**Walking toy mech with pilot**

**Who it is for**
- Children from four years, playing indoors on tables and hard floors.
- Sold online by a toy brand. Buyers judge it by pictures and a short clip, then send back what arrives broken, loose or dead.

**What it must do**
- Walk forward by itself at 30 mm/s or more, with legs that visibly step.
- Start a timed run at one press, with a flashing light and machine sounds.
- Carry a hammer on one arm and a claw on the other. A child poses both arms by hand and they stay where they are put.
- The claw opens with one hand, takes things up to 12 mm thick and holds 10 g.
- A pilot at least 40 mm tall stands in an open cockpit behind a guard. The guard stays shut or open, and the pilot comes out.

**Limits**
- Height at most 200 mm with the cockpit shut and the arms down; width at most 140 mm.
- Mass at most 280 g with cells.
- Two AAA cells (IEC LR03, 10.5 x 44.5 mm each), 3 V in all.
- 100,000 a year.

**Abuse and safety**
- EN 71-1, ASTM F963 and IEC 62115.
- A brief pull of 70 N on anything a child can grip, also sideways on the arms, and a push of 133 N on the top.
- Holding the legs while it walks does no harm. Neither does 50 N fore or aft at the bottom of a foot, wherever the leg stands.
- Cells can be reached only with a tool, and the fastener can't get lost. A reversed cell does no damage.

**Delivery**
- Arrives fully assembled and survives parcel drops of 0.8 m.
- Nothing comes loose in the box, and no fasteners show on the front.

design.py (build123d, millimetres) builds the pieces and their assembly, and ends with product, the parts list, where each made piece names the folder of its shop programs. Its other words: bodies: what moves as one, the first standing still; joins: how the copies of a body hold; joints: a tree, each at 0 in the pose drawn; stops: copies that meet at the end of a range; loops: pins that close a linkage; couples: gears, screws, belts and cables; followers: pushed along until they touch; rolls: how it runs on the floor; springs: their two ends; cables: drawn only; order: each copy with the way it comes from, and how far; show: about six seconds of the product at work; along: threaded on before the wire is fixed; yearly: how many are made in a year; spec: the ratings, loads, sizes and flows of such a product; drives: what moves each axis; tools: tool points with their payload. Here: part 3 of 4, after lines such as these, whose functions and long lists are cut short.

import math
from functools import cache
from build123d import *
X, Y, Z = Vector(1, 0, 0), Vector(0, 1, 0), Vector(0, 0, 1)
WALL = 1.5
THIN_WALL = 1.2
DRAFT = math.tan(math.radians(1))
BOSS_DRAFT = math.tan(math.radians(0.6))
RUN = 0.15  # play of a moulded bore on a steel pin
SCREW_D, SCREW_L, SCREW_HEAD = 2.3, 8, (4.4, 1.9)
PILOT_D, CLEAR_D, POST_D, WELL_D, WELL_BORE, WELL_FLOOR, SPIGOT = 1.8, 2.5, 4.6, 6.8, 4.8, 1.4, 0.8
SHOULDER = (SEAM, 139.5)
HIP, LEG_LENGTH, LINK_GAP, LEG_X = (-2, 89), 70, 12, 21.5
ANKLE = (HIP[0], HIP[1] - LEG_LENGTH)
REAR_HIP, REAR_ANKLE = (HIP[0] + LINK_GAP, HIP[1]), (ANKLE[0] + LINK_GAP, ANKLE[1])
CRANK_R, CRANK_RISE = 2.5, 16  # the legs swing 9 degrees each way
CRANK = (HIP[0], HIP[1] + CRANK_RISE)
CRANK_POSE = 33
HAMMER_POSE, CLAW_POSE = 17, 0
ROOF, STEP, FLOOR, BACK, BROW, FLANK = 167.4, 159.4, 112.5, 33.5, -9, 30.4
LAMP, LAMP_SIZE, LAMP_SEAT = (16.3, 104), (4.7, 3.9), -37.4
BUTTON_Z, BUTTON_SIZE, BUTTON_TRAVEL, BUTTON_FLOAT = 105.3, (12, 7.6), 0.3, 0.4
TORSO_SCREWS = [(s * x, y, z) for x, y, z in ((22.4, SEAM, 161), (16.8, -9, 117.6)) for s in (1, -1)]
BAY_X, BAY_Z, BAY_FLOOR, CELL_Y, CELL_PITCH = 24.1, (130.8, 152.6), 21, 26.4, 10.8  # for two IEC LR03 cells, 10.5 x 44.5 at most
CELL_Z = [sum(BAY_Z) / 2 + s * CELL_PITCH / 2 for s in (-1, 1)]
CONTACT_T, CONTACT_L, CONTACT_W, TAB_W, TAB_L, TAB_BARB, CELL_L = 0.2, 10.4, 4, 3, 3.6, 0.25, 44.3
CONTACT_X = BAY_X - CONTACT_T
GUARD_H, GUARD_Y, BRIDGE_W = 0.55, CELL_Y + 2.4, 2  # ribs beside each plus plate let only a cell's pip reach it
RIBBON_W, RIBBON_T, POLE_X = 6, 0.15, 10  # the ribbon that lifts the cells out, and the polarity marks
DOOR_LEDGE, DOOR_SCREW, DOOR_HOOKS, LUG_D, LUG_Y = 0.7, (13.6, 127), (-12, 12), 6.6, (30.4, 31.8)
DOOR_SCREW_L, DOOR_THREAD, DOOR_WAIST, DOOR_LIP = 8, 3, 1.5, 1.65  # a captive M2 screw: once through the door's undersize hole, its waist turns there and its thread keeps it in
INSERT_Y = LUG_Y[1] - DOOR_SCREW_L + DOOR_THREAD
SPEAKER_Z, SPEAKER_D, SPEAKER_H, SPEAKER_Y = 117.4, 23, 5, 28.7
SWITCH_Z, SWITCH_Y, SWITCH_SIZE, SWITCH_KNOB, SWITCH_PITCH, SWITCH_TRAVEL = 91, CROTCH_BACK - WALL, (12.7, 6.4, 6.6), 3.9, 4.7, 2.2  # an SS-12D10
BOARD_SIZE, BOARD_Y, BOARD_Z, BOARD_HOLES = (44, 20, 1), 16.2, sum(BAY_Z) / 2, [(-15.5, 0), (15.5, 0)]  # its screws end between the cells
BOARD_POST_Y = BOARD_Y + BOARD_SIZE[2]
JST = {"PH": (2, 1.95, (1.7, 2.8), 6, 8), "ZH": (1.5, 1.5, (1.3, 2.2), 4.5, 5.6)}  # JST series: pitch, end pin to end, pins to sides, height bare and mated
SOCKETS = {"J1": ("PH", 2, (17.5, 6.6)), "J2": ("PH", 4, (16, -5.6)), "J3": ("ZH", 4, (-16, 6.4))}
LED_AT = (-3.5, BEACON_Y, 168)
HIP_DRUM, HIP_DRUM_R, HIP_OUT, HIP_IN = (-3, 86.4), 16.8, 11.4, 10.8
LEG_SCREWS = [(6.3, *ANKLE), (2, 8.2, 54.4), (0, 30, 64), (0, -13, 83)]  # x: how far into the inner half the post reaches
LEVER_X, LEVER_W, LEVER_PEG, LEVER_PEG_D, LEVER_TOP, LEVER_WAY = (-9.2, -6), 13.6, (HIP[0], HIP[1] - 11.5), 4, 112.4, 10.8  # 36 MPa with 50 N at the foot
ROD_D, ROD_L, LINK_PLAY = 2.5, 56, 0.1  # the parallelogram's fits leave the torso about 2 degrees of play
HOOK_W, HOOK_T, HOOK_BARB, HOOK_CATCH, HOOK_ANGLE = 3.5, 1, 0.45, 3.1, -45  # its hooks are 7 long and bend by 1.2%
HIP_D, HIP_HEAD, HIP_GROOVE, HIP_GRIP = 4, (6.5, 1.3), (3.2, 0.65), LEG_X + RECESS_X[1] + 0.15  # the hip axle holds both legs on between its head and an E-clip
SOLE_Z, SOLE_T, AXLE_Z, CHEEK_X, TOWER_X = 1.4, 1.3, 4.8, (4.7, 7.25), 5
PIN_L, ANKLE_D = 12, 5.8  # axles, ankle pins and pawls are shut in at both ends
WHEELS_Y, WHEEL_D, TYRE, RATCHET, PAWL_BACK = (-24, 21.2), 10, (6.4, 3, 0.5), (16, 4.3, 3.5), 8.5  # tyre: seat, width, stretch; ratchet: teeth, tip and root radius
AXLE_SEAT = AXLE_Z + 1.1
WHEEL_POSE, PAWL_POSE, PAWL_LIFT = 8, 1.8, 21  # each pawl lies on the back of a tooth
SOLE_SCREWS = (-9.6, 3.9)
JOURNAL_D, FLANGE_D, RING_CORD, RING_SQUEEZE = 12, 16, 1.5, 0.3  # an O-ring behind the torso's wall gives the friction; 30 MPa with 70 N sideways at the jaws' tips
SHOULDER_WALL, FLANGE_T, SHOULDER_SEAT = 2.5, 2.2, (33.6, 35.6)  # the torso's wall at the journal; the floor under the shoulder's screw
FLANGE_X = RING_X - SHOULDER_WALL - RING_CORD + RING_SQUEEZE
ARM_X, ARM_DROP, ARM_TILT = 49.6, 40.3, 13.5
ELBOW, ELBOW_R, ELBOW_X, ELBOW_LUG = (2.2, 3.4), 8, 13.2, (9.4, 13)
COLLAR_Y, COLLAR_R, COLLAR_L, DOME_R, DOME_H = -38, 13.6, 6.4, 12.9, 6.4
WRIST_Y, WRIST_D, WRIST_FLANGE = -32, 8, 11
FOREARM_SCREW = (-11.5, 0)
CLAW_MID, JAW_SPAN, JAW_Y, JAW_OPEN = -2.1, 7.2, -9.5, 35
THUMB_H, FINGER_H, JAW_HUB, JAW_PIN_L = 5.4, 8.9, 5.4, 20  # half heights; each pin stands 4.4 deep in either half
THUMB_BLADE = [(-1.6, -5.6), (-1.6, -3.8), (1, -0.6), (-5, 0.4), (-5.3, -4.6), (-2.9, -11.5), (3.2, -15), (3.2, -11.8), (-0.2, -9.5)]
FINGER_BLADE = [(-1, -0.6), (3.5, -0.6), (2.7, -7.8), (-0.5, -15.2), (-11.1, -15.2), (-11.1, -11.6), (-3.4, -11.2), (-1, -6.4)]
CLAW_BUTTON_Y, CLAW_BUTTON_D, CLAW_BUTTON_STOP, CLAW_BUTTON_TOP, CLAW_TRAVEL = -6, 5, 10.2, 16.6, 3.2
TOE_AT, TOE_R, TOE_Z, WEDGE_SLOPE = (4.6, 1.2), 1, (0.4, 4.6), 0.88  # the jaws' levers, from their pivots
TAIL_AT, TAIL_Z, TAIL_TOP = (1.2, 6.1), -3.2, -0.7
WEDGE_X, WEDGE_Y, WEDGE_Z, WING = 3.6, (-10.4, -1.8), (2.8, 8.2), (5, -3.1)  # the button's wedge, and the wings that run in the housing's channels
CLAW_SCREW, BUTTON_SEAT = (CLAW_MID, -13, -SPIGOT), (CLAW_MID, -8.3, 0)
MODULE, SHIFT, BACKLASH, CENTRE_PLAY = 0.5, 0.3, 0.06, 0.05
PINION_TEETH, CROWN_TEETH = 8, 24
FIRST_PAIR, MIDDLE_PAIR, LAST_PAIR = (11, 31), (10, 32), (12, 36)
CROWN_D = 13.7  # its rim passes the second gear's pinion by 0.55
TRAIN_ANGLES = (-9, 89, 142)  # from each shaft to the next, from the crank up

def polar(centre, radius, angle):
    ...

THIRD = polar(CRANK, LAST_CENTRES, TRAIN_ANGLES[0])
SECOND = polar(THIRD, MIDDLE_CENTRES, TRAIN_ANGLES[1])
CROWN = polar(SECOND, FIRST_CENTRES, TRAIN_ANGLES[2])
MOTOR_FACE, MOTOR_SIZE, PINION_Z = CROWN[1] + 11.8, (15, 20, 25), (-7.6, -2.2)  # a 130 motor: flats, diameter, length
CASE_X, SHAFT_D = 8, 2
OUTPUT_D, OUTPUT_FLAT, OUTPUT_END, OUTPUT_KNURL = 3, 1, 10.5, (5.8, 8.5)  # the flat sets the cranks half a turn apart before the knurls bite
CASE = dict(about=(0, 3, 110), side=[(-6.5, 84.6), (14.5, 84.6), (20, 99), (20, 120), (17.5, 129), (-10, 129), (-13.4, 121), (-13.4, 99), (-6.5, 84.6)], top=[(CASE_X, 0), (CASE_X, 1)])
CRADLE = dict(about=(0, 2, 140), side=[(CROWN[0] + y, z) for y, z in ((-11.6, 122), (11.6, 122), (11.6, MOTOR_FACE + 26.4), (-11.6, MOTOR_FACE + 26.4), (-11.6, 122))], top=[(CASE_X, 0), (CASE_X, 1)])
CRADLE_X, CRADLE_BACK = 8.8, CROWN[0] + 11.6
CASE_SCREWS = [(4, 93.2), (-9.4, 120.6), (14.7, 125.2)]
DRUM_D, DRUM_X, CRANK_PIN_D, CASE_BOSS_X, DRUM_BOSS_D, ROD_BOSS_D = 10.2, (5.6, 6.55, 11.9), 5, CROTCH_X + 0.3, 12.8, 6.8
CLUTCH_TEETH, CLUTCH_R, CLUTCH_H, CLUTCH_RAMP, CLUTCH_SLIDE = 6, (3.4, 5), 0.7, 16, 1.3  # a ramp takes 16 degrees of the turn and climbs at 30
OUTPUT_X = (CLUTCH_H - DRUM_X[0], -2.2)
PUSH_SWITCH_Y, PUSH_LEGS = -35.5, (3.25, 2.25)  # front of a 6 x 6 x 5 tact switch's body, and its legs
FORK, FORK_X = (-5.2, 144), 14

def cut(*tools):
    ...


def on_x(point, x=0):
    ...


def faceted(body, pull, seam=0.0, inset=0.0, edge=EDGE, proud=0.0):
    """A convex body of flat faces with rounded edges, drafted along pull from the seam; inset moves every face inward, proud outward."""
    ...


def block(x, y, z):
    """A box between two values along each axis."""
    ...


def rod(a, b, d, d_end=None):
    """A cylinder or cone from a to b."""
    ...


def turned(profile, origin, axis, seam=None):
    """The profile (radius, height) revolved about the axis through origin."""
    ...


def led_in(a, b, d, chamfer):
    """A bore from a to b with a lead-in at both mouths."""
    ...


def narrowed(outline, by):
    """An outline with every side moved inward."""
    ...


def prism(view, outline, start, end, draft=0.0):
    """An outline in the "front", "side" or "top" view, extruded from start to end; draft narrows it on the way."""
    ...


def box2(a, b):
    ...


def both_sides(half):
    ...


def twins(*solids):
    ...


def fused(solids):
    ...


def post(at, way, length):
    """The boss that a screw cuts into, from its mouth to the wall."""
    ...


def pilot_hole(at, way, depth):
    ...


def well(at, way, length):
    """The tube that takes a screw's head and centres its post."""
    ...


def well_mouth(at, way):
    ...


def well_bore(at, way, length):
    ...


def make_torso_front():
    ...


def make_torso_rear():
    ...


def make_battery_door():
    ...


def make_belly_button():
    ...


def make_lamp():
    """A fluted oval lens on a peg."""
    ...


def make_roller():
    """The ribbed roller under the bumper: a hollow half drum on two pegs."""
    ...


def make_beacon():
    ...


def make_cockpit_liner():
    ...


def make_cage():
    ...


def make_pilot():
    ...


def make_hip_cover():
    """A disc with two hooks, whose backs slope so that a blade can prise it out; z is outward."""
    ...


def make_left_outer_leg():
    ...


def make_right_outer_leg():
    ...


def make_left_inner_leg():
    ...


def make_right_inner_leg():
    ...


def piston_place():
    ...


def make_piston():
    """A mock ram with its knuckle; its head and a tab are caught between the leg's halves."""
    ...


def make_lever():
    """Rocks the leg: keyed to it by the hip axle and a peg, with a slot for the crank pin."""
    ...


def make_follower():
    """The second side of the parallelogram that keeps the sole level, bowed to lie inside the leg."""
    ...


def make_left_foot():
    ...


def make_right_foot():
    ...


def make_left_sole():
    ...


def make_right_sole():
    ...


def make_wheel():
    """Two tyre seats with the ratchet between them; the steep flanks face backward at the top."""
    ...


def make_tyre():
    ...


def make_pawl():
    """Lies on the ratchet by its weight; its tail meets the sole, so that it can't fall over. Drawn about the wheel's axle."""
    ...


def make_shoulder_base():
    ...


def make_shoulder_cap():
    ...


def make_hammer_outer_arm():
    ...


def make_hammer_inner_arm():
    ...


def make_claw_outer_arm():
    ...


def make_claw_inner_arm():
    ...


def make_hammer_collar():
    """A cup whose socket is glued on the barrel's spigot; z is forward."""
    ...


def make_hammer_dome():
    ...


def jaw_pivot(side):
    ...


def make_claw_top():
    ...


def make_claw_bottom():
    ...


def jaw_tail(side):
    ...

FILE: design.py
def jaw(side, height, blade):
    """A jaw about its pivot: hub, blade, the lever that the wedge pushes and the tail that the spring pushes."""
    toe, seat = (-side * TOE_AT[0], TOE_AT[1]), Vector(-side * TAIL_AT[0], TAIL_AT[1], TAIL_Z)
    with BuildPart() as piece:
        add([blade(way * height) for way in (1, -1)])
        fillet([e for e in edges() if abs(e.center().Z) > height - 0.01], 0.5)
        cut(*[rod((0, 0, s * JAW_HUB), (0, 0, s * 10), 5, 5.15) for s in (1, -1)])
        add(turned([(0, -JAW_HUB), (2.1, -JAW_HUB), (2.25, TOE_Z[0]), (2.1, JAW_HUB), (0, JAW_HUB)], (0, 0, 0), Z))
        add([prism("top", [(0, -1.9), (toe[0], toe[1] - TOE_R + 0.05), (toe[0], toe[1] + TOE_R - 0.05), (0, TOE_R)], *TOE_Z, BOSS_DRAFT), rod((*toe, TOE_Z[0]), (*toe, TOE_Z[1]), 2 * TOE_R + 0.1, 2 * TOE_R)])
        add([prism("top", jaw_tail(side), TAIL_TOP, -THUMB_H, BOSS_DRAFT), rod(seat + X * side * 0.3, seat - X * side * 1.1, 2.3, 1.3)])
        cut(turned([(0, -10), (SHAFT_D / 2 + 0.17, -10), ((SHAFT_D + RUN) / 2, TOE_Z[0]), (SHAFT_D / 2 + 0.17, 10), (0, 10)], (0, 0, 0), Z))
    return piece.part

def thumb_blade(end):
    """Half of the curved blade, from the parting line to one face."""
    with BuildPart() as blade:
        for z in (TOE_Z[0], end):
            outline = narrowed(THUMB_BLADE, abs(z - TOE_Z[0]) * DRAFT)
            with BuildSketch(Plane.XY.offset(z)):
                with BuildLine():
                    Polyline(*outline[:5])
                    ThreePointArc(*outline[4:7])
                    Line(*outline[6:8])
                    ThreePointArc(*outline[7:], outline[0])
                make_face()
        loft(ruled=True)
    return blade.part


def make_thumb():
    return jaw(-1, THUMB_H, thumb_blade)


def finger_groove():
    """The recess between the finger's upper and lower pad."""
    outline = [(5, -3), (2.1, -3.6), (1.2, -7.6), (-1.6, -13.7), (-12, -13.7), (-12, -17), (5, -17)]
    return prism("top", outline, -2.9, 2.9) & prism("front", box2((-13, 6), (-2.6, 2.6)), -2, -18, -DRAFT)


def make_finger():
    with BuildPart() as finger:
        add(jaw(1, FINGER_H, lambda end: prism("top", FINGER_BLADE, TOE_Z[0], end, DRAFT)))
        cut(finger_groove())
    return finger.part


def wedge_y(z):
    """The sloping face of the claw button that drives the jaws' levers forward."""
    return JAW_Y + TOE_AT[1] + TOE_R + 0.02 - WEDGE_SLOPE * (z - TOE_Z[1])


def make_claw_button():
    top, (front, back), (low, high), (wing, wing_front) = CLAW_BUTTON_STOP, WEDGE_Y, WEDGE_Z, WING
    plan = both_sides([(WEDGE_X, front), (WEDGE_X, wing_front), (wing, wing_front), (wing, back)])
    with BuildPart() as button:
        add(prism("top", [(CLAW_MID + x, y) for x, y in plan], top, low, BOSS_DRAFT))
        cut(prism("side", [(wedge_y(low - 1), low - 1), (wedge_y(high + 1), high + 1), (wedge_y(high + 1), low - 1)], CLAW_MID - 6, CLAW_MID + 6))
        add(turned([(0, top), (CLAW_BUTTON_D / 2, top), (CLAW_BUTTON_D / 2 - 0.06, CLAW_BUTTON_TOP - 0.5), (CLAW_BUTTON_D / 2 - 0.5, CLAW_BUTTON_TOP), (0, CLAW_BUTTON_TOP)], (CLAW_MID, CLAW_BUTTON_Y, 0), Z))
        cut(prism("top", box2((CLAW_MID - 1.8, CLAW_MID + 1.8), (-11, -3.2)), 2, top - 1.4, BOSS_DRAFT), rod((CLAW_MID, CLAW_BUTTON_Y, 8), (CLAW_MID, CLAW_BUTTON_Y, CLAW_BUTTON_TOP - 1.4), 2.2, 2))
    return button.part


# Gearbox. Gears are drawn about z, which lies along the robot's x

def involute(angle):
    return math.tan(angle) - angle


def half_tooth(teeth, shift, radius):
    """Half the angle that a tooth takes at a radius, in degrees."""
    pitch, pressure = MODULE * teeth / 2, math.radians(20)
    base = pitch * math.cos(pressure)
    thick = MODULE * (math.pi / 2 + 2 * shift * math.tan(pressure)) - BACKLASH / 2
    return math.degrees(thick / (2 * pitch) + involute(pressure) - involute(math.acos(min(base / radius, 1))))


def toothed(teeth, z0, z1):
    """A spur gear of 20 degrees; pinions are shifted out and wheels in."""
    shift, pitch = SHIFT if teeth < 17 else -SHIFT, MODULE * teeth / 2
    tip, root = pitch + MODULE * (1 + shift) - 0.1 * (teeth < 10), pitch - MODULE * (1.25 - shift)
    start = max(root, pitch * math.cos(math.radians(20)))
    with BuildPart() as gear:
        with BuildSketch(Plane.XY.offset(z0)):
            with BuildLine():
                for k in range(teeth):
                    at = lambda r, s, n=k: polar((0, 0), r, 360 * n / teeth + s * half_tooth(teeth, shift, r))
                    for s in (-1, 1):
                        ThreePointArc(at(start, s), at((start + tip) / 2, s), at(tip, s))
                        if start > root:
                            Line(at(root, s), at(start, s))
                    Line(at(tip, -1), at(tip, 1))
                    Line(at(root, 1), at(root, -1, k + 1))
            make_face()
        extrude(amount=z1 - z0)
    return gear.part


def bore(d=SHAFT_D + RUN):
    return rod((0, 0, -12), (0, 0, 12), d)


def make_pinion():
    with BuildPart() as pinion:
        add([toothed(PINION_TEETH, PINION_Z[0], PINION_Z[1] - 1.4), rod((0, 0, PINION_Z[1] - 1.4), (0, 0, PINION_Z[1]), 5.3)])
        cut(bore(SHAFT_D - 0.05))
    return pinion.part


def crown_tooth():
    """At each radius the tooth is the rack that rolls with the motor's pinion there."""
    base, wires = MODULE * PINION_TEETH / 2 * math.cos(math.radians(20)), []
    for r in (5.9, 6.8):
        roll = r * PINION_TEETH / CROWN_TEETH
        half = math.pi * r / CROWN_TEETH - roll * math.radians(half_tooth(PINION_TEETH, SHIFT, roll)) - BACKLASH
        slope = math.tan(math.acos(base / roll))
        wires.append(Wire.make_polygon([(r, s * (half + (z - roll) * slope), z) for s, z in ((-1, 1.8), (1, 1.8), (1, 2.75), (-1, 2.75))]))
    return Solid.make_loft(wires, True)


def make_crown_gear():
    with BuildPart() as gear:
        add([rod((0, 0, 2.7), (0, 0, 3.8), CROWN_D), rod((0, 0, 1.5), (0, 0, 2.8), 3.9), toothed(FIRST_PAIR[0], 3.8, 6.6)])
        with PolarLocations(0, CROWN_TEETH):
            add(crown_tooth())
        cut(bore())
    return gear.part


def make_second_gear():
    with BuildPart() as gear:
        add([toothed(FIRST_PAIR[1], 4.2, 6.2), toothed(MIDDLE_PAIR[0], 0.9, 4.2), rod((0, 0, 6.2), (0, 0, 6.6), 4)])
        cut(bore())
    return gear.part


def make_third_gear():
    with BuildPart() as gear:
        add([toothed(MIDDLE_PAIR[1], 1.3, 3.7), toothed(LAST_PAIR[0], -5, -0.8), rod((0, 0, -0.8), (0, 0, 1.3), 7.4, 7.5), rod((0, 0, -6.6), (0, 0, -5), 3.9, 4)])
        cut(rod((0, 0, -1.5), (0, 0, -6.6), SHAFT_D + 0.1, SHAFT_D + 0.2), rod((0, 0, -1.5), (0, 0, 3.7), SHAFT_D + 0.1, SHAFT_D + 0.2))
    return gear.part


def clutch_teeth(root, tip, turn):
    """Face teeth whose helical ramps ride over each other when a leg is held."""
    half, (inner, outer) = 90 / CLUTCH_TEETH - 0.3, CLUTCH_R
    levels = [(root + (tip - root) * t, half + CLUTCH_RAMP * (0.5 - t)) for t in (0, 1)]
    sections = [Wire.make_polygon([(*polar((0, 0), r, s * angle), z) for r, s in ((inner, -1), (outer, -1), (outer, 0), (outer, 1), (inner, 1), (inner, 0))]) for z, angle in levels]
    return [Solid.make_loft(sections, True).rotate(Axis.Z, turn + 360 * k / CLUTCH_TEETH) for k in range(CLUTCH_TEETH)]


def make_output_gear():
    """Turns and slides freely on the round of the shaft, so that no spline carries torque while it slides. Its hub guides the spring."""
    face, back = OUTPUT_X
    with BuildPart() as gear:
        add([toothed(LAST_PAIR[1], face, back), rod((0, 0, back), (0, 0, DRUM_X[0] - CLUTCH_SLIDE), 4.9, 4.78), *clutch_teeth(face, face - CLUTCH_H, 180 / CLUTCH_TEETH)])
        cut(bore(OUTPUT_D + RUN))
    return gear.part


def make_crank():
    """A drum that runs in the case, with the crank pin on its face and clutch teeth on its back: the right crank's are driven, the left one's seat the spring."""
    z0, z1, z2 = DRUM_X
    r, end, press = CRANK_PIN_D / 2, LEG_X + LEVER_X[1] + 0.1, 0.02
    with BuildPart() as crank:
        add([turned([(0, z0), (DRUM_D / 2 + 0.7, z0), (DRUM_D / 2 + 0.7, z1), (DRUM_D / 2, z1), (DRUM_D / 2 - 0.05, z2), (0, z2)], (0, 0, 0), Z), *clutch_teeth(z0, z0 - CLUTCH_H, 0)])
        add(turned([(0, z2), (r, z2), (r - 0.04, end - 0.5), (r - 0.5, end), (0, end)], (CRANK_R, 0, 0), Z))
        # D-shaped bore with its lead-in; the shaft bottoms in it
        cut(rod((0, 0, z0), (0, 0, OUTPUT_END), OUTPUT_D - 2 * press) & block((-2, 2), (-2, OUTPUT_FLAT - press), (0, z2)), rod((0, 0, z0), (0, 0, z0 + 0.5), OUTPUT_D + 0.7, OUTPUT_D - 0.3))
        cut(rod((CRANK_R, 0, z2 + 0.2), (CRANK_R, 0, end), 1.9, 2))
    return crank.part


def pointed(d, end, tip, length):
    """(radius, z) of a shaft that is pointed at both ends."""
    half = [(d / 2, end - length), (tip / 2, end), (0, end)]
    return [(r, -z) for r, z in reversed(half)] + half


def output_blank():
    """The output shaft before its flat is made."""
    return pointed(OUTPUT_D, OUTPUT_END, OUTPUT_D - 0.8, 0.5)


def make_output_shaft():
    with BuildPart() as shaft:
        add(revolved(output_blank()))
        split(bisect_by=Plane.XZ.offset(-OUTPUT_FLAT))
    return shaft.part


def axle_blank():
    """(radius, z) of the hip axle before its groove is rolled."""
    r, (head, height), tip = HIP_D / 2, HIP_HEAD, -HIP_GRIP - 2
    return [(0, tip), (r - 0.6, tip), (r, tip + 0.7), (r, HIP_GRIP), (head / 2, HIP_GRIP), (head / 2, HIP_GRIP + height - 0.3), (head / 2 - 0.3, HIP_GRIP + height), (0, HIP_GRIP + height)]


def make_hip_axle():
    with BuildPart() as axle:
        add(revolved(axle_blank()))
        cut(turned(box2((HIP_GROOVE[0] / 2, HIP_D), (-HIP_GRIP - HIP_GROOVE[1], -HIP_GRIP)), (0, 0, 0), Z))
    return axle.part


def rod_blank():
    return pointed(ROD_D, ROD_L / 2, 1.3, 1.4)


def make_hip_rod():
    return revolved(rod_blank())


def case_skin(side, inset=0.0):
    return fused([faceted(body, X * side, 0, inset, 0.6) for body in (CASE, CRADLE)])


def motor_room():
    """The motor's seat, which keys it by its flats, the windows for its air and its tags, and the pocket of the push switch."""
    at = Vector(0, CROWN[0], MOTOR_FACE)
    flats, d, length = MOTOR_SIZE
    seat = rod(at - Z * 0.05, at + Z * (length + 0.1), d + 0.2) & block((-flats / 2 - 0.1, flats / 2 + 0.1), (-20, 20), (120, 170))
    vent, tags = (block((x, 12), (at.Y - w, at.Y + w), (at.Z + z0, at.Z + z1)) for x, w, z0, z1 in ((-12, 3, 6, 15), (0, 5.4, 21.4, 24.4)))
    return [seat, vent, tags, rod(at - Z * 2, at, 6.3), rod(at, at + Z * 30, 10.2),
            block((-3.1, 3.1), (PUSH_SWITCH_Y - 0.05, PUSH_SWITCH_Y + 3.55), (BUTTON_Z - 3.1, BUTTON_Z + 3.1)), rod((0, -39, BUTTON_Z), (0, -35, BUTTON_Z), 4)]


def switch_lead_ways(side):
    """Windows for the four legs of the push switch and their solder joints."""
    return [prism("side", box2((PUSH_SWITCH_Y + 1.5, PUSH_SWITCH_Y + 9), (BUTTON_Z + s * 1.4, BUTTON_Z + s * 3.1)), -side, side * 6, BOSS_DRAFT) for s in (1, -1)]


def case_half(side):
    inside = CASE_X - THIN_WALL
    spots = [on_x(p, -SPIGOT) for p in CASE_SCREWS]
    reach = {CROWN: (1.2, 6.68), SECOND: (0.7, None), THIRD: (None, 3.9)}  # how far a boss comes in to each gear, from the right and the left half
    with BuildPart() as half:
        add(case_skin(side))
        cut(case_skin(side, THIN_WALL))
        # Motor cradle with the pad over its flat and the lug that leans on the brow, and the arm that carries the push switch
        add([prism("side", box2((CROWN[0] - 8.8, CROWN[0] + 8.8), (MOTOR_FACE - 1.3, MOTOR_FACE + 25.7)), side * (CASE_X - 0.5), side * CRADLE_X, DRAFT),
             prism("side", box2((BROW + WALL + 0.15, BROW + WALL + 1.9), (MOTOR_FACE + 25.6, MOTOR_FACE + 31.4)), 0, side * 4, DRAFT)])
        add([prism("side", box2((PUSH_SWITCH_Y + 4, -12.8), (z, z + THIN_WALL)), 0, side * 3.4, DRAFT) for z in (BUTTON_Z - 4.3, BUTTON_Z + 3.1)])
        add([prism("side", box2((CROWN[0] - 11, CROWN[0] + 11), (z, z + THIN_WALL)), side * (inside + 0.5), 0, BOSS_DRAFT) for z in (MOTOR_FACE - 1.3, MOTOR_FACE + 3, MOTOR_FACE + 17)])
        add([prism("side", box2((PUSH_SWITCH_Y - 1.15, PUSH_SWITCH_Y + 4.8), (BUTTON_Z - 4.3, BUTTON_Z + 4.3)), 0, side * 4.3, DRAFT), prism("side", box2((PUSH_SWITCH_Y + 4, -12.8), (BUTTON_Z - 3.5, BUTTON_Z + 3.5)), 0, side * 1.5)])
        cut(block((0, -side * 20), (-50, 30), (80, 170)))
        add([rod(on_x(p, side * inside), on_x(p, side * CASE_BOSS_X), d, d - 0.1) for p, d in ((HIP, ROD_BOSS_D), (REAR_HIP, ROD_BOSS_D), (CRANK, DRUM_BOSS_D))])
        add([rod(on_x(p, side * (inside + 0.3)), on_x(p, x[side > 0]), 4.1, 3.9) for p, x in reach.items() if x[side > 0]])
        add([rod(on_x(p, side * (CASE_X - 0.3)), on_x(p, side * (CASE_X + 1.15)), 4.4, 4.2) for p in reach])  # caps that shut the gears' shafts in
        add([post(at, X, inside + 1.1) if side > 0 else well(at, X, inside - 0.5) for at in spots])
        if side > 0:
            y, z = CASE_SCREWS[1]
            add(prism("side", box2((y - 3.3, y), (z - 1.9, z + 1.1)), inside + 0.3, 0.1, BOSS_DRAFT))
            y, z = FORK
            add([prism("side", box2((y + s * 0.5, y + s * 1.8), (z - 1.5, z + 1.5)), CASE_X, FORK_X, BOSS_DRAFT) for s in (1, -1)])
        bores = ((CRANK, DRUM_D + 0.2), (HIP, HIP_D + 0.06), (REAR_HIP, ROD_D - 0.04))
        cut(*motor_room(), *[led_in(on_x(p, side * inside), on_x(p, side * CASE_BOSS_X), d, 0.3) for p, d in bores])
        cut(*[rod(on_x(p, side * (CASE_X + 0.2)), on_x(p, -side * 1.8), SHAFT_D + 0.02, SHAFT_D + 0.22) for p in reach])
        cut(*[pilot_hole(at, X, 7.6) if side > 0 else well_bore(at, X, 9) for at in spots])
        cut(*switch_lead_ways(side), *([] if side > 0 else [well_mouth(at, X) for at in spots]))
    return half.part


def make_left_case():
    return case_half(1)


def make_right_case():
    return case_half(-1)


# Springs: wire, outer diameter, active coils, free and fitted length
CLUTCH_SPRING = (0.7, 6.4, 4, 12, DRUM_X[0] - OUTPUT_X[1])  # 14 N, and 16 N as the teeth part
CELL_SPRING = (0.4, 3.6, 4, 5.8, 2 * CONTACT_X - CELL_L)  # lies within the 4.3 mm flat of an LR03's minus end; 2.6 N on the shortest cell, 5 N on the longest
JAW_SPRING = (0.3, 3.4, 10, 16.2, 2 * (JAW_SPAN - TAIL_AT[0]))  # 1.15 N, which is 0.5 N at the tips
BUTTON_SPRING = (0.25, 2.7, 10, 12, CLAW_BUTTON_STOP - 1.4)


def coil(spring):
    wire, outer, _, _, fitted = spring
    with BuildPart() as tube:
        with BuildSketch():
            Circle(outer / 2)
            Circle(outer / 2 - wire, mode=Mode.SUBTRACT)
        extrude(amount=fitted)
    return tube.part


def make_clutch_spring():
    return coil(CLUTCH_SPRING)


def make_cell_spring():
    return coil(CELL_SPRING)


def make_jaw_spring():
    return coil(JAW_SPRING)


def make_button_spring():
    return coil(BUTTON_SPRING)


# Cell contacts: x runs from the bay's mouth to its floor, z toward the cell
def contact_outline(middles):
    """A finger with a tab for each cell, whose barbs bite into a slot of the bay's floor; a strip along the mouth joins two fingers."""
    half, w = CONTACT_W / 2, TAB_W / 2 - 0.05
    side = [(BRIDGE_W, half), (CONTACT_L, half), *[(CONTACT_L + x, y) for x, y in ((0, w), (0.25, w), (0.25, w + TAB_BARB), (1.15, w), (TAB_L, w))]]
    finger = [(x, -y) for x, y in side] + side[::-1]
    return [(0, min(middles) - half), *[(x, y + middle) for middle in middles for x, y in finger][1:-1], (0, max(middles) + half)]


def contact(middles):
    with BuildPart() as plate:
        with BuildSketch():
            Polygon(*contact_outline(middles), align=None)
        extrude(amount=CONTACT_T)
    return plate.part


def make_cell_contact():
    return contact([0])


def make_bridge_contact():
    return contact([-CELL_PITCH / 2, CELL_PITCH / 2])


def make_board():
    with BuildPart() as board:
        with BuildSketch():
            Rectangle(*BOARD_SIZE[:2])
            with Locations(*BOARD_HOLES):
                Circle(1.35, mode=Mode.SUBTRACT)
        extrude(amount=BOARD_SIZE[2])
    return board.part


# Bought parts

def revolved(profile):
    with BuildPart() as piece:
        with BuildSketch(Plane.XZ):
            Polygon(*profile, align=None)
        revolve()
    return piece.part


def screw(d, length, head, tip):
    with BuildPart() as piece:
        add(revolved([(0, -length), (tip[0] / 2, -length), (d / 2, tip[1] - length), (d / 2, 0), (head[0] / 2, 0), (head[0] / 2, 0.5 * head[1]), (0.32 * head[0], head[1]), (0, head[1])]))
        with BuildSketch(Plane.XY.offset(head[1])):
            Rectangle(d, 0.5)
            Rectangle(0.5, d)
        extrude(amount=-1, mode=Mode.SUBTRACT)
    return piece.part


def make_screw():
    return screw(SCREW_D, SCREW_L, SCREW_HEAD, (0.5, 1.84))


def make_short_screw():
    return screw(SCREW_D, 6, SCREW_HEAD, (0.5, 1.84))


def make_door_screw():
    with BuildPart() as piece:
        add(screw(2, DOOR_SCREW_L, (4, 1.6), (1.5, 0.24)))
        cut(turned(box2((DOOR_WAIST / 2, 1.5), (DOOR_THREAD - DOOR_SCREW_L, 0)), (0, 0, 0), Z))
    return piece.part


def make_door_insert():
    return revolved([(1, -4), (1.5, -4), (1.5, 0), (1, 0)])


def make_hip_clip():
    with BuildPart() as clip:
        with BuildSketch():
            Circle(3.5)
            Circle(HIP_GROOVE[0] / 2, mode=Mode.SUBTRACT)
            Rectangle(4, 2.7, align=(Align.MIN, Align.CENTER), mode=Mode.SUBTRACT)
        extrude(amount=0.6)
    return clip.part


def make_shoulder_ring():
    with BuildPart() as piece:
        Torus((JOURNAL_D + RING_CORD) / 2, RING_CORD / 2)
    return piece.part


def dowel(d, length):
    return revolved([(0, 0), (0.4 * d, 0), (d / 2, d / 10), (d / 2, length - d / 10), (0.4 * d, length), (0, length)])


def make_gear_shaft():
    return dowel(SHAFT_D, 2 * CASE_X)


def make_axle():
    return dowel(SHAFT_D, PIN_L)


def make_jaw_pin():
    return dowel(SHAFT_D, JAW_PIN_L)


def make_ankle_pin():
    return dowel(ROD_D, PIN_L)


def make_motor():
    """Can and end cap of a 130 motor, shaft side down, with its two tags."""
    flats, d, length = MOTOR_SIZE
    with BuildPart() as motor:
        with BuildSketch():
            Circle(d / 2)
            Rectangle(flats, d, mode=Mode.INTERSECT)
        extrude(amount=length)
        add([rod((0, 0, -1.6), (0, 0, 0), 6), rod((0, 0, length), (0, 0, length + 2), 10)])
        add([block((flats / 2 - 0.5, flats / 2 + 1.5), (y - 0.8, y + 0.8), (length - 2.2, length - 1.8)) for y in (-4, 4)])
        cut(rod((0, 0, -2), (0, 0, length - 2), SHAFT_D + 0.06))
    return motor.part


def make_motor_shaft():
    return revolved([(0, -9.5), (SHAFT_D / 2, -9.5), (SHAFT_D / 2, MOTOR_SIZE[2] - 2.1), (0, MOTOR_SIZE[2] - 2.1)])


def make_cell():
    return revolved([(0, 0), (4.75, 0), (5.15, 0.5), (5.15, 42.6), (4.75, 43.1), (1.85, 43.1), (1.85, 44.3), (0, 44.3)])


def make_cell_ribbon():
    """Glued to the bay's upper wall, it runs under both cells; its free end lies over them."""
    (low, high), floor, top = (BAY_Z[0] + 0.02, BAY_Z[1]), BAY_FLOOR, BACK - WALL - 0.1
    with BuildPart() as ribbon:
        with BuildSketch(Plane.YZ):
            with BuildLine() as line:
                FilletPolyline((floor + 8, high - RIBBON_T / 2), (floor + RIBBON_T / 2, high - RIBBON_T / 2), (floor + RIBBON_T / 2, low + RIBBON_T / 2), (top - RIBBON_T / 2, low + RIBBON_T / 2),
                               (top - RIBBON_T / 2, low + 17), radius=2.5)
            trace(line.line, line_width=RIBBON_T)
        extrude(amount=RIBBON_W / 2, both=True)
    return ribbon.part


def jst_socket(series, ways):
    """An upright JST header with its key slot, about the middle of its row of pins."""
    pitch, end, (near, far), height, _ = JST[series]
    half = pitch * (ways - 1) / 2 + end
    with BuildPart() as socket:
        add(block((-half, half), (-far, near), (0, height)))
        cut(block((0.5 - half, half - 0.5), (0.5 - far, near - 0.5), (1.2, height)), block((-0.6, 0.6), (0, near), (1.8, height)))
    return socket.part


def jst_plug(series, ways):
    """The housing that is crimped on the leads, with its key and the rim that a finger pulls it by."""
    pitch, end, (near, far), height, mated = JST[series]
    half = pitch * (ways - 1) / 2 + end
    with BuildPart() as plug:
        add([block((0.49 - half, half - 0.49), (0.49 - far, near - 0.49), (1.2, height + 0.5)), block((-0.5, 0.5), (0, near), (2, height + 0.5)), block((-half, half), (0.3 - far, near), (height + 0.5, mated))])
    return plug.part


def make_cell_socket():
    return jst_socket(*SOCKETS["J1"][:2])


def make_cell_plug():
    return jst_plug(*SOCKETS["J1"][:2])


def make_gearbox_socket():
    return jst_socket(*SOCKETS["J2"][:2])


def make_gearbox_plug():
    return jst_plug(*SOCKETS["J2"][:2])


def make_speaker_socket():
    return jst_socket(*SOCKETS["J3"][:2])


def make_speaker_plug():
    return jst_plug(*SOCKETS["J3"][:2])


def make_speaker():
    r = SPEAKER_D / 2
    return revolved([(0, 1), (r - 2, 0.6), (r - 1.5, 0), (r, 0), (r, 2.2), (7, 3), (7, SPEAKER_H), (0, SPEAKER_H)])


def make_led():
    with BuildPart() as led:
        add([revolved([(0, 0), (1.9, 0), (1.9, 1), (1.5, 1), (1.5, 3.66), (1.1, 4.7), (0, 5.16)]), *twins(block((1, 1.5), (-0.25, 0.25), (-4, 0)))])
    return led.part


def make_push_switch():
    """A 6 x 6 x 5 tact switch, plunger toward -y, with its four legs on the standard 6.5 x 4.5 pattern."""
    x, z = PUSH_LEGS
    leg = [(2.9, 2.2), (x + 0.15, 2.2), (x + 0.15, 4), (x + 0.7, 5), (x + 0.15, 6), (x + 0.15, 7), (x - 0.15, 7), (x - 0.15, 5.9), (x + 0.35, 5), (x - 0.15, 4.1), (x - 0.15, 2.5), (2.9, 2.5)]
    with BuildPart() as switch:
        add([block((-3, 3), (0, 3.5), (-3, 3)), *twins(*[prism("top", leg, s * z - 0.35, s * z + 0.35) for s in (1, -1)])])
        cut(rod((0, -1, 0), (0, 1 + BUTTON_TRAVEL, 0), 3.6))
    return switch.part


def make_push_plunger():
    with BuildPart() as plunger:
        add(rod((0, -1.5, 0), (0, 1, 0), 3.5))
    return plunger.part


def make_slide_switch():
    """An SS-12D10 slide switch, knob toward +y."""
    (w, depth, h), way = SWITCH_SIZE, (SWITCH_KNOB + SWITCH_TRAVEL) / 2
    with BuildPart() as switch:
        add([block((-w / 2, w / 2), (-depth, 0), (-h / 2, h / 2)), *[block((k * SWITCH_PITCH - 0.4, k * SWITCH_PITCH + 0.4), (-depth - 4, -depth), (-0.65, 0.65)) for k in (-1, 0, 1)]])
        cut(block((-way, way), (-2.5, 0), (-SWITCH_KNOB / 2 - 0.05, SWITCH_KNOB / 2 + 0.05)))
    return switch.part


def make_slide_knob():
    with BuildPart() as knob:
        add(block((-SWITCH_KNOB / 2, SWITCH_KNOB / 2), (-2.45, 5), (-SWITCH_KNOB / 2, SWITCH_KNOB / 2)))
    return knob.part


# Places

def about_x(centre, angle):
    return Location(on_x(centre)) * Location((0, 0, 0), (angle, 0, 0)) * Location(-on_x(centre))


def aimed(at, way, across=None):
    """Stands a piece's z axis along way."""
    return Plane(at, x_dir=across, z_dir=way).location


def shaft_place(centre, angle, x=0):
    return aimed(on_x(centre, x), X, Y) * Location((0, 0, 0), angle)


def screw_place(at, way):
    return aimed(Vector(at) - way * WELL_FLOOR, -way)


def socket_place(reference):
    u, v = SOCKETS[reference][2]
    return aimed((u, BOARD_Y, BOARD_Z + v), -Y, X)


def crank_pin(side):
    return polar(CRANK, CRANK_R, 90 + CRANK_POSE + (0 if side > 0 else 180))


def stride(side):
    """How far the crank has swung a leg back, in degrees."""
    y, z = crank_pin(side)
    return math.degrees(math.atan2(HIP[0] - y, z - HIP[1]))


def leg_place(side):
    return Location((side * LEG_X, 0, 0)) * about_x(HIP, stride(side))


def follower_place(side):
    return Location((side * LEG_X, 0, 0)) * about_x(REAR_HIP, stride(side))


def foot_place(side):
    return Location((leg_place(side) * Location(on_x(ANKLE))).position - on_x(ANKLE))


def shoulder_place(side):
    return Location(on_x(SHOULDER), (CLAW_POSE if side > 0 else HAMMER_POSE, 0, 0))


def arm_place(side):
    return shoulder_place(side) * Location((side * ARM_X, 0, -ARM_DROP), (0, -side * ARM_TILT, 0))


def meshed(angle, pair, toward):
    """The angle of the pinion that meshes with a wheel at angle, seen from the wheel in the direction toward."""
    pinion, wheel = pair
    return toward + 180 + 180 / pinion - (angle - toward) * wheel / pinion


CRANK_ANGLE = 90 + CRANK_POSE
THIRD_ANGLE = meshed(CRANK_ANGLE, LAST_PAIR, TRAIN_ANGLES[0])
SECOND_ANGLE = meshed(THIRD_ANGLE, MIDDLE_PAIR, TRAIN_ANGLES[1])
CROWN_ANGLE = meshed(SECOND_ANGLE, FIRST_PAIR, TRAIN_ANGLES[2])
PINION_ANGLE = 180 / PINION_TEETH - (CROWN_ANGLE - 90) * CROWN_TEETH / PINION_TEETH
SIDES = (1, -1)  # left, right
MOTOR_AT = Location((0, CROWN[0], MOTOR_FACE))
WRIST = shoulder_place(1) * Location((ARM_X, WRIST_Y, -ARM_DROP))
HAMMER = shoulder_place(-1) * aimed((-ARM_X, COLLAR_Y, -ARM_DROP), -Y)
WHEEL_PLACES = [foot_place(side) * Location((0, y, AXLE_Z)) for side in SIDES for y in WHEELS_Y]
CONTACT_Y = BAY_FLOOR + CONTACT_L

if __name__ == "__main__":
    piston, lever, follower, wheel, tyre, pawl = make_piston(), make_lever(), make_follower(), make_wheel(), make_tyre(), make_pawl()
    lamp, crank, cell, cell_contact, shoulder_base, shoulder_cap = make_lamp(), make_crank(), make_cell(), make_cell_contact(), make_shoulder_base(), make_shoulder_cap()
    tapping, short, shoulder_ring, cell_spring, hip_cover = make_screw(), make_short_screw(), make_shoulder_ring(), make_cell_spring(), make_hip_cover()
    gear_shaft, axle, jaw_pin, ankle_pin = make_gear_shaft(), make_axle(), make_jaw_pin(), make_ankle_pin()
    here = Location()
    outward = [shoulder_place(side) * Location((0, 0, 0), 0 if side > 0 else 180) for side in SIDES]
    assembly = Compound(children=[
        here * make_torso_front(),  # Torso front-1
        here * make_torso_rear(),  # Torso rear-1
        *[screw_place(at, -Y) * tapping for at in TORSO_SCREWS],  # Torso screw
        here * make_battery_door(),  # Battery door-1
        aimed((DOOR_SCREW[0], LUG_Y[1], DOOR_SCREW[1]), Y) * make_door_screw(),  # Door screw-1
        aimed((DOOR_SCREW[0], INSERT_Y, DOOR_SCREW[1]), Y) * make_door_insert(),  # Door insert-1
        *[aimed((side * (CONTACT_X - CELL_L), CELL_Y, z), X * side) * cell for side, z in zip(SIDES, CELL_Z)],  # Cell
        *[aimed((-side * CONTACT_X, CELL_Y, z), X * side) * cell_spring for side, z in zip(SIDES, CELL_Z)],  # Cell spring
        here * make_cell_ribbon(),  # Cell ribbon-1
        *[aimed((BAY_X, CONTACT_Y, z), -X, -Y) * cell_contact for z in CELL_Z],  # Cell contact
        aimed((-BAY_X, CONTACT_Y, sum(BAY_Z) / 2), X, -Y) * make_bridge_contact(),  # Bridge contact-1
        aimed((0, BOARD_POST_Y, BOARD_Z), -Y, X) * make_board(),  # Board-1
        socket_place("J1") * make_cell_socket(),  # Cell socket-1
        socket_place("J1") * make_cell_plug(),  # Cell plug-1
        socket_place("J2") * make_gearbox_socket(),  # Gearbox socket-1
        socket_place("J2") * make_gearbox_plug(),  # Gearbox plug-1
        socket_place("J3") * make_speaker_socket(),  # Speaker socket-1
        socket_place("J3") * make_speaker_plug(),  # Speaker plug-1
        *[aimed((u, BOARD_Y, BOARD_Z + v), -Y) * short for u, v in BOARD_HOLES],  # Board screw
        aimed((0, SPEAKER_Y, SPEAKER_Z), -Y) * make_speaker(),  # Speaker-1
        Location((0, SWITCH_Y, SWITCH_Z)) * make_slide_switch(),  # Slide switch-1
        Location((-SWITCH_TRAVEL / 2, SWITCH_Y, SWITCH_Z)) * make_slide_knob(),  # Slide knob-1
        Location((0, PUSH_SWITCH_Y, BUTTON_Z)) * make_push_switch(),  # Push switch-1
        Location((0, PUSH_SWITCH_Y, BUTTON_Z)) * make_push_plunger(),  # Push plunger-1
        here * make_belly_button(),  # Belly button-1
        *[Location((side * LAMP[0], LAMP_SEAT, LAMP[1])) * lamp for side in SIDES],  # Lamp
        here * make_roller(),  # Roller-1
        here * make_beacon(),  # Beacon-1
        Location(LED_AT) * make_led(),  # LED-1
        here * make_cockpit_liner(),  # Cockpit liner-1
        here * make_pilot(),  # Pilot-1
        here * make_cage(),  # Cage-1
        here * make_left_case(),  # Left case-1
        here * make_right_case(),  # Right case-1
        *[screw_place(on_x(p, -SPIGOT), X) * tapping for p in CASE_SCREWS],  # Case screw
        MOTOR_AT * make_motor(),  # Motor-1
        MOTOR_AT * make_motor_shaft(),  # Motor shaft-1
        MOTOR_AT * Location((0, 0, 0), PINION_ANGLE) * make_pinion(),  # Pinion-1
        shaft_place(CROWN, CROWN_ANGLE) * make_crown_gear(),  # Crown gear-1
        shaft_place(SECOND, SECOND_ANGLE) * make_second_gear(),  # Second gear-1
        shaft_place(THIRD, THIRD_ANGLE) * make_third_gear(),  # Third gear-1
        *[shaft_place(p, 0, -CASE_X) * gear_shaft for p in (CROWN, SECOND, THIRD)],  # Gear shaft
        shaft_place(CRANK, CRANK_ANGLE) * make_output_gear(),  # Output gear-1
        shaft_place(CRANK, CRANK_ANGLE, OUTPUT_X[1]) * make_clutch_spring(),  # Clutch spring-1
        shaft_place(CRANK, CRANK_ANGLE) * make_output_shaft(),  # Output shaft-1
        *[shaft_place(CRANK, CRANK_ANGLE) * Location((0, 0, 0), (0, turn, 0)) * crank for turn in (0, 180)],  # Crank
        shaft_place(REAR_HIP, 0) * make_hip_rod(),  # Hip rod-1
        shaft_place(HIP, 0) * make_hip_axle(),  # Hip axle-1
        shaft_place(HIP, 90, -HIP_GRIP - HIP_GROOVE[1] + 0.02) * make_hip_clip(),  # Hip clip-1
        leg_place(1) * make_left_outer_leg(),  # Left outer leg-1
        leg_place(1) * make_left_inner_leg(),  # Left inner leg-1
        leg_place(-1) * make_right_outer_leg(),  # Right outer leg-1
        leg_place(-1) * make_right_inner_leg(),  # Right inner leg-1
        *[leg_place(side) * screw_place((-side * x, y, z), X * side) * tapping for side in SIDES for x, y, z in LEG_SCREWS],  # Leg screw
        *[leg_place(side) * aimed(on_x(HIP_DRUM), X * side, Y.rotate(Axis.X, HOOK_ANGLE)) * hip_cover for side in SIDES],  # Hip cover
        *[leg_place(side) * piston_place() * piston for side in SIDES],  # Piston
        *[leg_place(side) * Location((0 if side > 0 else -sum(LEVER_X), 0, 0)) * lever for side in SIDES],  # Lever
        *[follower_place(side) * follower for side in SIDES],  # Follower
        foot_place(1) * make_left_foot(),  # Left foot-1
        foot_place(-1) * make_right_foot(),  # Right foot-1

        foot_place(1) * make_left_sole(),  # Left sole-1
        foot_place(-1) * make_right_sole(),  # Right sole-1
        *[foot_place(side) * screw_place((0, y, AXLE_SEAT), Z) * tapping for side in SIDES for y in SOLE_SCREWS],  # Sole screw
        *[foot_place(side) * shaft_place(REAR_ANKLE, 0, -PIN_L / 2) * ankle_pin for side in SIDES],  # Ankle pin
        *[place * Rot(WHEEL_POSE, 0, 0) * wheel for place in WHEEL_PLACES],  # Wheel
        *[place * Location((side * TYRE[1], 0, 0)) * tyre for place in WHEEL_PLACES for side in SIDES],  # Tyre
        *[place * aimed((-PIN_L / 2, 0, 0), X) * axle for place in WHEEL_PLACES],  # Axle
        *[place * about_x((PAWL_BACK, 0), -PAWL_POSE) * pawl for place in WHEEL_PLACES],  # Pawl
        *[place * shoulder_base for place in outward],  # Shoulder base
        *[place * shoulder_cap for place in outward],  # Shoulder cap
        *[place * aimed((FLANGE_X + (RING_CORD - RING_SQUEEZE) / 2, 0, 0), X) * shoulder_ring for place in outward],  # Shoulder ring
        *[place * aimed((SHOULDER_SEAT[0], 0, 0), -X) * tapping for place in outward],  # Shoulder screw
        arm_place(1) * make_claw_outer_arm(),  # Claw outer arm-1
        arm_place(1) * make_claw_inner_arm(),  # Claw inner arm-1
        arm_place(-1) * make_hammer_outer_arm(),  # Hammer outer arm-1
        arm_place(-1) * make_hammer_inner_arm(),  # Hammer inner arm-1
        *[arm_place(side) * screw_place(on_x(ELBOW), X * side) * tapping for side in SIDES],  # Elbow screw
        *[arm_place(side) * screw_place(on_x(FOREARM_SCREW), X * side) * short for side in SIDES],  # Forearm screw
        HAMMER * make_hammer_collar(),  # Hammer collar-1
        HAMMER * Location((0, 0, COLLAR_L)) * make_hammer_dome(),  # Hammer dome-1
        WRIST * make_claw_top(),  # Claw top-1
        WRIST * make_claw_bottom(),  # Claw bottom-1
        WRIST * screw_place(CLAW_SCREW, Z) * tapping,  # Claw screw-1
        *[WRIST * Location((*jaw_pivot(side), -JAW_PIN_L / 2)) * jaw_pin for side in SIDES],  # Jaw pin
        WRIST * Location(jaw_pivot(1)) * make_finger(),  # Finger-1
        WRIST * Location(jaw_pivot(-1)) * make_thumb(),  # Thumb-1
        WRIST * aimed((CLAW_MID - JAW_SPRING[4] / 2, JAW_Y + TAIL_AT[1], TAIL_Z), X) * make_jaw_spring(),  # Jaw spring-1
        WRIST * make_claw_button(),  # Claw button-1
        WRIST * Location(BUTTON_SEAT) * make_button_spring(),  # Button spring-1
    ])

ORANGE, GREY, DARK, BLACK, SILVER, RED, WHITE = "#f26a0f plastic", "#6e6b6c plastic", "#4a443c plastic", "#151515 plastic", "#d9d9dc plastic", "#c4100f plastic", "#eeeadf plastic"
MADE = {
    ("ABS", ORANGE): ["Torso front", "Torso rear", "Battery door", "Left outer leg", "Left inner leg", "Right outer leg", "Right inner leg", "Hip cover", "Shoulder base", "Shoulder cap", "Claw top", "Claw bottom"],
    ("ABS", GREY): ["Hammer outer arm", "Hammer inner arm", "Claw outer arm", "Claw inner arm", "Piston", "Roller"],
    ("ABS", DARK): ["Left foot", "Right foot", "Left sole", "Right sole"],
    ("ABS", BLACK): ["Hammer collar", "Finger", "Thumb", "Left case", "Right case"],
    ("PA6-GF30", BLACK): ["Cage"],
    ("ABS", SILVER): ["Hammer dome", "Lamp"],
    ("ABS", "#cfc2a2 plastic"): ["Cockpit liner"],
    ("ABS", RED): ["Belly button", "Claw button"],
    ("PC", "#d0101a plastic"): ["Beacon"],
    ("PVC", "#f5820f plastic"): ["Pilot"],
    ("acetal (POM)", WHITE): ["Pinion", "Crown gear", "Second gear", "Third gear", "Output gear", "Follower", "Wheel", "Pawl"],
    ("acetal (POM)", ORANGE): ["Crank", "Lever"],
    ("rubber NR", "black rubber"): ["Tyre"],
    ("cold-heading steel C10C", "nickel"): ["Output shaft", "Hip axle"],
    ("bolt steel 23MnB4", "nickel"): ["Hip rod"],
    ("spring steel", "steel"): ["Clutch spring", "Jaw spring", "Button spring"],
    ("spring steel", "nickel"): ["Cell contact", "Bridge contact", "Cell spring"],
    ("FR4", "green"): ["Board"],
}
MOTOR_UNIT, PUSH_UNIT, SLIDE_UNIT = "130 brushed DC motor with knurled shaft, 3 V 1 W, 8000 rpm at 0.6 mN m", "tact switch 6 x 6 x 5, 12 V 50 mA", "slide switch SS-12D10, 30 V 3 A"
CONNECTORS = [("Cell", "B2B-PH-K-S header, 2 A", "PHR-2 crimped plug, 2 A"), ("Gearbox", "B4B-PH-K-S header, 2 A", "PHR-4 crimped plug, 2 A"), ("Speaker", "B4B-ZR header, 1 A", "ZHR-4 crimped plug, 1 A")]
BOUGHT = {
    **{name: {"bought": "TAPPING 2.3x8"} for name in ("Torso screw", "Case screw", "Leg screw", "Sole screw", "Shoulder screw", "Elbow screw", "Claw screw")},
    **{name: {"bought": "TAPPING 2.3x6"} for name in ("Board screw", "Forearm screw")},
    "Shoulder ring": {"bought": "ORING 12x1.5"}, "Hip clip": {"bought": "DIN6799 3.2"},
    "Door screw": {"bought": "captive pan-head screw M2 x 8, cross recess, thread 3 long", "finish": "nickel", "material": "steel", "grams": 0.25,
                   "threads": [{"male": True, "d": 2, "pitch": 0.4, "from": [0, 0, DOOR_THREAD - DOOR_SCREW_L], "to": [0, 0, -DOOR_SCREW_L]}]},
    "Cell ribbon": {"bought": "polyester ribbon 6 mm, cut to 55 mm", "finish": "black fabric", "material": "fabric", "grams": 0.05},
    "Door insert": {"bought": "INSERT M2x4"}, "Cell": {"bought": "CELL AAA"}, "LED": {"bought": "LED 3", "finish": "red plastic"},
    "Gear shaft": {"bought": "ISO2338 2x16"}, "Axle": {"bought": "ISO2338 2x12"}, "Jaw pin": {"bought": "ISO2338 2x20"}, "Ankle pin": {"bought": "ISO2338 2.5x12"},
    "Motor": {"bought": MOTOR_UNIT, "finish": "zinc steel", "material": "steel", "grams": 16}, "Motor shaft": {"bought": MOTOR_UNIT, "finish": "steel", "material": "steel", "grams": 0.8},
    "Push switch": {"bought": PUSH_UNIT, "finish": "black plastic", "grams": 0.25}, "Push plunger": {"bought": PUSH_UNIT, "finish": "black plastic", "grams": 0.05},
    "Slide switch": {"bought": SLIDE_UNIT, "finish": "nickel", "grams": 1.2}, "Slide knob": {"bought": SLIDE_UNIT, "finish": "black plastic", "grams": 0.2},
    "Speaker": {"bought": "speaker 23 mm 8 ohm 0.25 W", "finish": "zinc steel", "material": "steel", "grams": 4},
    **{f"{name} {kind}": {"bought": f"JST {part}", "finish": "white plastic", "material": "PA6", "grams": 0.15} for name, *parts in CONNECTORS for kind, part in zip(("socket", "plug"), parts)},
}
NAME = {1: "left", -1: "right"}


def copies(name, first, last=None):
    return [f"{name}-{k}" for k in range(first, (last or first) + 1)]


def spot(place, point=(0, 0, 0)):
    return list((place * Location(point)).position)


def hinge(name, on, at, axis=X, **more):
    return {"name": name, "type": "hinge", "on": on, "moves": name, "at": list(at), "axis": list(axis), **more}


def slide(name, on, at, axis, travel, **more):
    return {"name": name, "type": "slide", "on": on, "moves": name, "at": list(at), "axis": list(axis), "range": [0, travel], **more}


def swing(side):
    """The range that the crank gives a leg, from where it stands."""
    return [s * math.degrees(math.asin(CRANK_R / CRANK_RISE)) - stride(side) for s in (-1, 1)]


def put(names, way=None, travel=None, **more):
    return {"put": [names] if isinstance(names, str) else names, **({"from": list(way), "travel": travel} if way else {}), **more}


def group(name, *steps):
    return {"group": name, "steps": list(steps)}


def wire(colour, d, *corners):
    """A lead that runs straight from corner to corner, bent round each at a good three diameters."""
    at = [Vector(p) for p in corners]
    runs = [(b - a).normalized() for a, b in zip(at, at[1:])]
    bends = [(p + way * (s * 3.1 * d * math.tan(math.radians(a.get_angle(b)) / 2)), way) for p, a, b in zip(at[1:], runs, runs[1:]) for s, way in ((-1, a), (1, b))]
    return {"d": d, "finish": f"{colour} plastic", "through": [["frame", list(p), list(way)] for p, way in [(at[0], runs[0]), *bends, (at[-1], runs[-1])]]}


def to_plug(reference, pin, y):
    """The last corner, at y, and the end of a lead that is crimped into a plug."""
    series, ways, (u, v) = SOCKETS[reference]
    pitch, *_, mated = JST[series]
    return [(u + pitch * (pin - (ways + 1) / 2), end, BOARD_Z + v) for end in (y, BOARD_Y - mated + 0.3)]


def harness(pin, *approach):
    """The four leads lie side by side through the fork on the gearbox. From there to the plug is a loop of 90 mm, where the back, held 55 mm away, needs 70."""
    loop = [(FORK[0], 125), (-14.5, 125), (-14.5, 153), (-4.5, 153)]
    corners = [(CRADLE_X + 0.6, *p) for p in approach] + [(x, *p) for x, p in zip((CRADLE_X + 0.6, 16, 19, 19), loop)]
    return [*[(x + 1.1 * (pin - 1), y, z) for x, y, z in corners], *to_plug("J2", pin, -3.5)]


def leg_steps(side, k):
    """A foot with its wheels and pawls, then the leg's shells round its links."""
    n, out = NAME[side].capitalize(), X * side
    wheels = [group(f"wheel {w}", put(f"Wheel-{w}"), put(f"Tyre-{2 * w - 1}", X, 8), put(f"Tyre-{2 * w}", -X, 8), put(f"Axle-{w}", X, 14)) for w in (2 * k - 1, 2 * k)]
    return [*wheels, group(f"{n} upper", put(f"{n} foot-1"), put(f"Follower-{k}", Z, 15), put(f"Ankle pin-{k}", X, 14)),
            group(f"{n} foot", put(f"{n} sole-1"), *[put(f"@wheel {w}", Z, 14) for w in (2 * k - 1, 2 * k)], put(copies("Pawl", 2 * k - 1, 2 * k), Z, 12), put(f"@{n} upper", Z, 15),
                  put(copies("Sole screw", 2 * k - 1, 2 * k), -Z, 14)),
            group(f"{n} leg", put(f"{n} inner leg-1"), put(f"Lever-{k}", out, 20), put(f"@{n} foot", out, 40), put(f"Piston-{k}", out, 12), put(f"{n} outer leg-1", out, 40),
                  put(copies("Leg screw", 4 * k - 3, 4 * k), -out, 24))]


def arm_steps(side, k, kind, tool):
    """An arm's halves round its tool, then the shoulder round the arm's root."""
    across, forward = (Vector(spot(arm_place(side), way)) - Vector(spot(arm_place(side))) for way in (X * side, -Y))
    claw, hammer = [put("@claw", -across, 20)] if tool else [], [] if tool else [put("Hammer collar-1", forward, 8), put("Hammer dome-1", forward, 8)]
    return [group(f"{kind} limb", put(f"{kind} outer arm-1"), *claw, put(f"{kind} inner arm-1", -across, 24), put([f"Elbow screw-{k}", f"Forearm screw-{k}"], -across, 24), *hammer),
            group(f"{kind} arm", put(f"Shoulder cap-{k}"), put(f"@{kind} limb", X * -side, 34), put(f"Shoulder base-{k}", X * -side, 18), put(f"Shoulder screw-{k}", X * -side, 16),
                  put(f"Shoulder ring-{k}", in_place="opened"))]  # the O-ring is stretched over the flange


LEGS = list(zip(SIDES, (1, 2)))
POWER_LEAD, SIGNAL_LEAD = 1, 0.8  # 26 and 28 AWG
TAB_X, TAB_Y = BAY_X - CONTACT_T / 2, BAY_FLOOR - TAB_L + 0.4
JAW_TAIL = (JAW_SPRING[4] / 2, JAW_Y + TAIL_AT[1], TAIL_Z)
product = {
    "name": "Walking toy mech with pilot, hammer and claw",
    "yearly": 100000,
    "pieces": {**{name: {"folder": name.lower().replace(" ", "_"), "material": material, "finish": finish} for (material, finish), names in MADE.items() for name in names}, **BOUGHT},
    "bodies": {
        "frame": ["Torso front-1", "Torso rear-1"],
        "rotor": ["Motor shaft-1", "Pinion-1"], "crown": ["Crown gear-1"], "second": ["Second gear-1"], "third": ["Third gear-1"],
        "crank": ["Output shaft-1", "Output gear-1", "Clutch spring-1", "Crank-1", "Crank-2"],
        **{f"{NAME[s]} hip": [f"{NAME[s].capitalize()} outer leg-1", f"{NAME[s].capitalize()} inner leg-1", f"Hip cover-{k}", f"Piston-{k}", f"Lever-{k}", *copies("Leg screw", 4 * k - 3, 4 * k)] for s, k in LEGS},
        **{f"{NAME[s]} follower": [f"Follower-{k}"] for s, k in LEGS},
        **{f"{NAME[s]} ankle": [f"{NAME[s].capitalize()} foot-1", f"{NAME[s].capitalize()} sole-1", f"Ankle pin-{k}", *copies("Axle", 2 * k - 1, 2 * k), *copies("Sole screw", 2 * k - 1, 2 * k)] for s, k in LEGS},
        **{f"wheel {w}": [f"Wheel-{w}", *copies("Tyre", 2 * w - 1, 2 * w)] for w in range(1, 5)},
        **{f"pawl {w}": [f"Pawl-{w}"] for w in range(1, 5)},
        "left shoulder": ["Shoulder base-1", "Shoulder cap-1", "Shoulder screw-1", "Shoulder ring-1", "Claw outer arm-1", "Claw inner arm-1", "Elbow screw-1", "Forearm screw-1", "Claw top-1", "Claw bottom-1", "Claw screw-1",
                          "Jaw pin-1", "Jaw pin-2", "Jaw spring-1", "Button spring-1"],
        "right shoulder": ["Shoulder base-2", "Shoulder cap-2", "Shoulder screw-2", "Shoulder ring-2", "Hammer outer arm-1", "Hammer inner arm-1", "Elbow screw-2", "Forearm screw-2", "Hammer collar-1", "Hammer dome-1"],
        "finger": ["Finger-1"], "thumb": ["Thumb-1"], "claw button": ["Claw button-1"], "cage": ["Cage-1"], "pilot": ["Pilot-1"],
        # The belly button only leans on the switch's plunger, whose spring brings both back
        "start button": ["Belly button-1", "Push plunger-1"], "power switch": ["Slide knob-1"],
    },
    "joins": [
        *[[name, "Torso front-1", "glue"] for name in ("Lamp-1", "Lamp-2", "Roller-1", "Cockpit liner-1")],
        ["LED-1", "Beacon-1", "glue"], ["Speaker-1", "Torso rear-1", "glue"], ["Slide switch-1", "Torso rear-1", "glue"], ["Cell ribbon-1", "Torso rear-1", "glue"],
        ["Door insert-1", "Torso rear-1", "press"],  # knurled, and melted in with a hot tip
        *[[name, "Torso rear-1", "press"] for name in ("Cell contact-1", "Cell contact-2", "Bridge contact-1")],
        ["Cell spring-1", "Bridge contact-1", "solder"], ["Cell spring-2", "Cell contact-2", "solder"],
        *[join for name, *_ in CONNECTORS for join in ([f"{name} socket-1", "Board-1", "solder"], [f"{name} plug-1", f"{name} socket-1", "press"])],
        # Knurls stand 0.1 out of the steel and bite into the plastic; the steel is drawn plain
        ["Pinion-1", "Motor shaft-1", "press"], *[[f"Crank-{k}", "Output shaft-1", "press"] for k in (1, 2)], *[["Hip rod-1", f"{n} case-1", "press"] for n in ("Left", "Right")],
        *[[f"Ankle pin-{k}", f"{NAME[s].capitalize()} foot-1", "press"] for s, k in LEGS],
        *[[f"Tyre-{t}", f"Wheel-{(t + 1) // 2}", "press"] for t in range(1, 9)],
        ["Cage-1", "Torso front-1", "snap"],  # its stubs, on which it turns
        ["Hip clip-1", "Hip axle-1", "snap"], *[[f"Hip cover-{k}", f"{NAME[s].capitalize()} outer leg-1", "snap"] for s, k in LEGS],
        *[["Hammer collar-1", name, "glue"] for name in ("Hammer outer arm-1", "Hammer inner arm-1", "Hammer dome-1")],
    ],
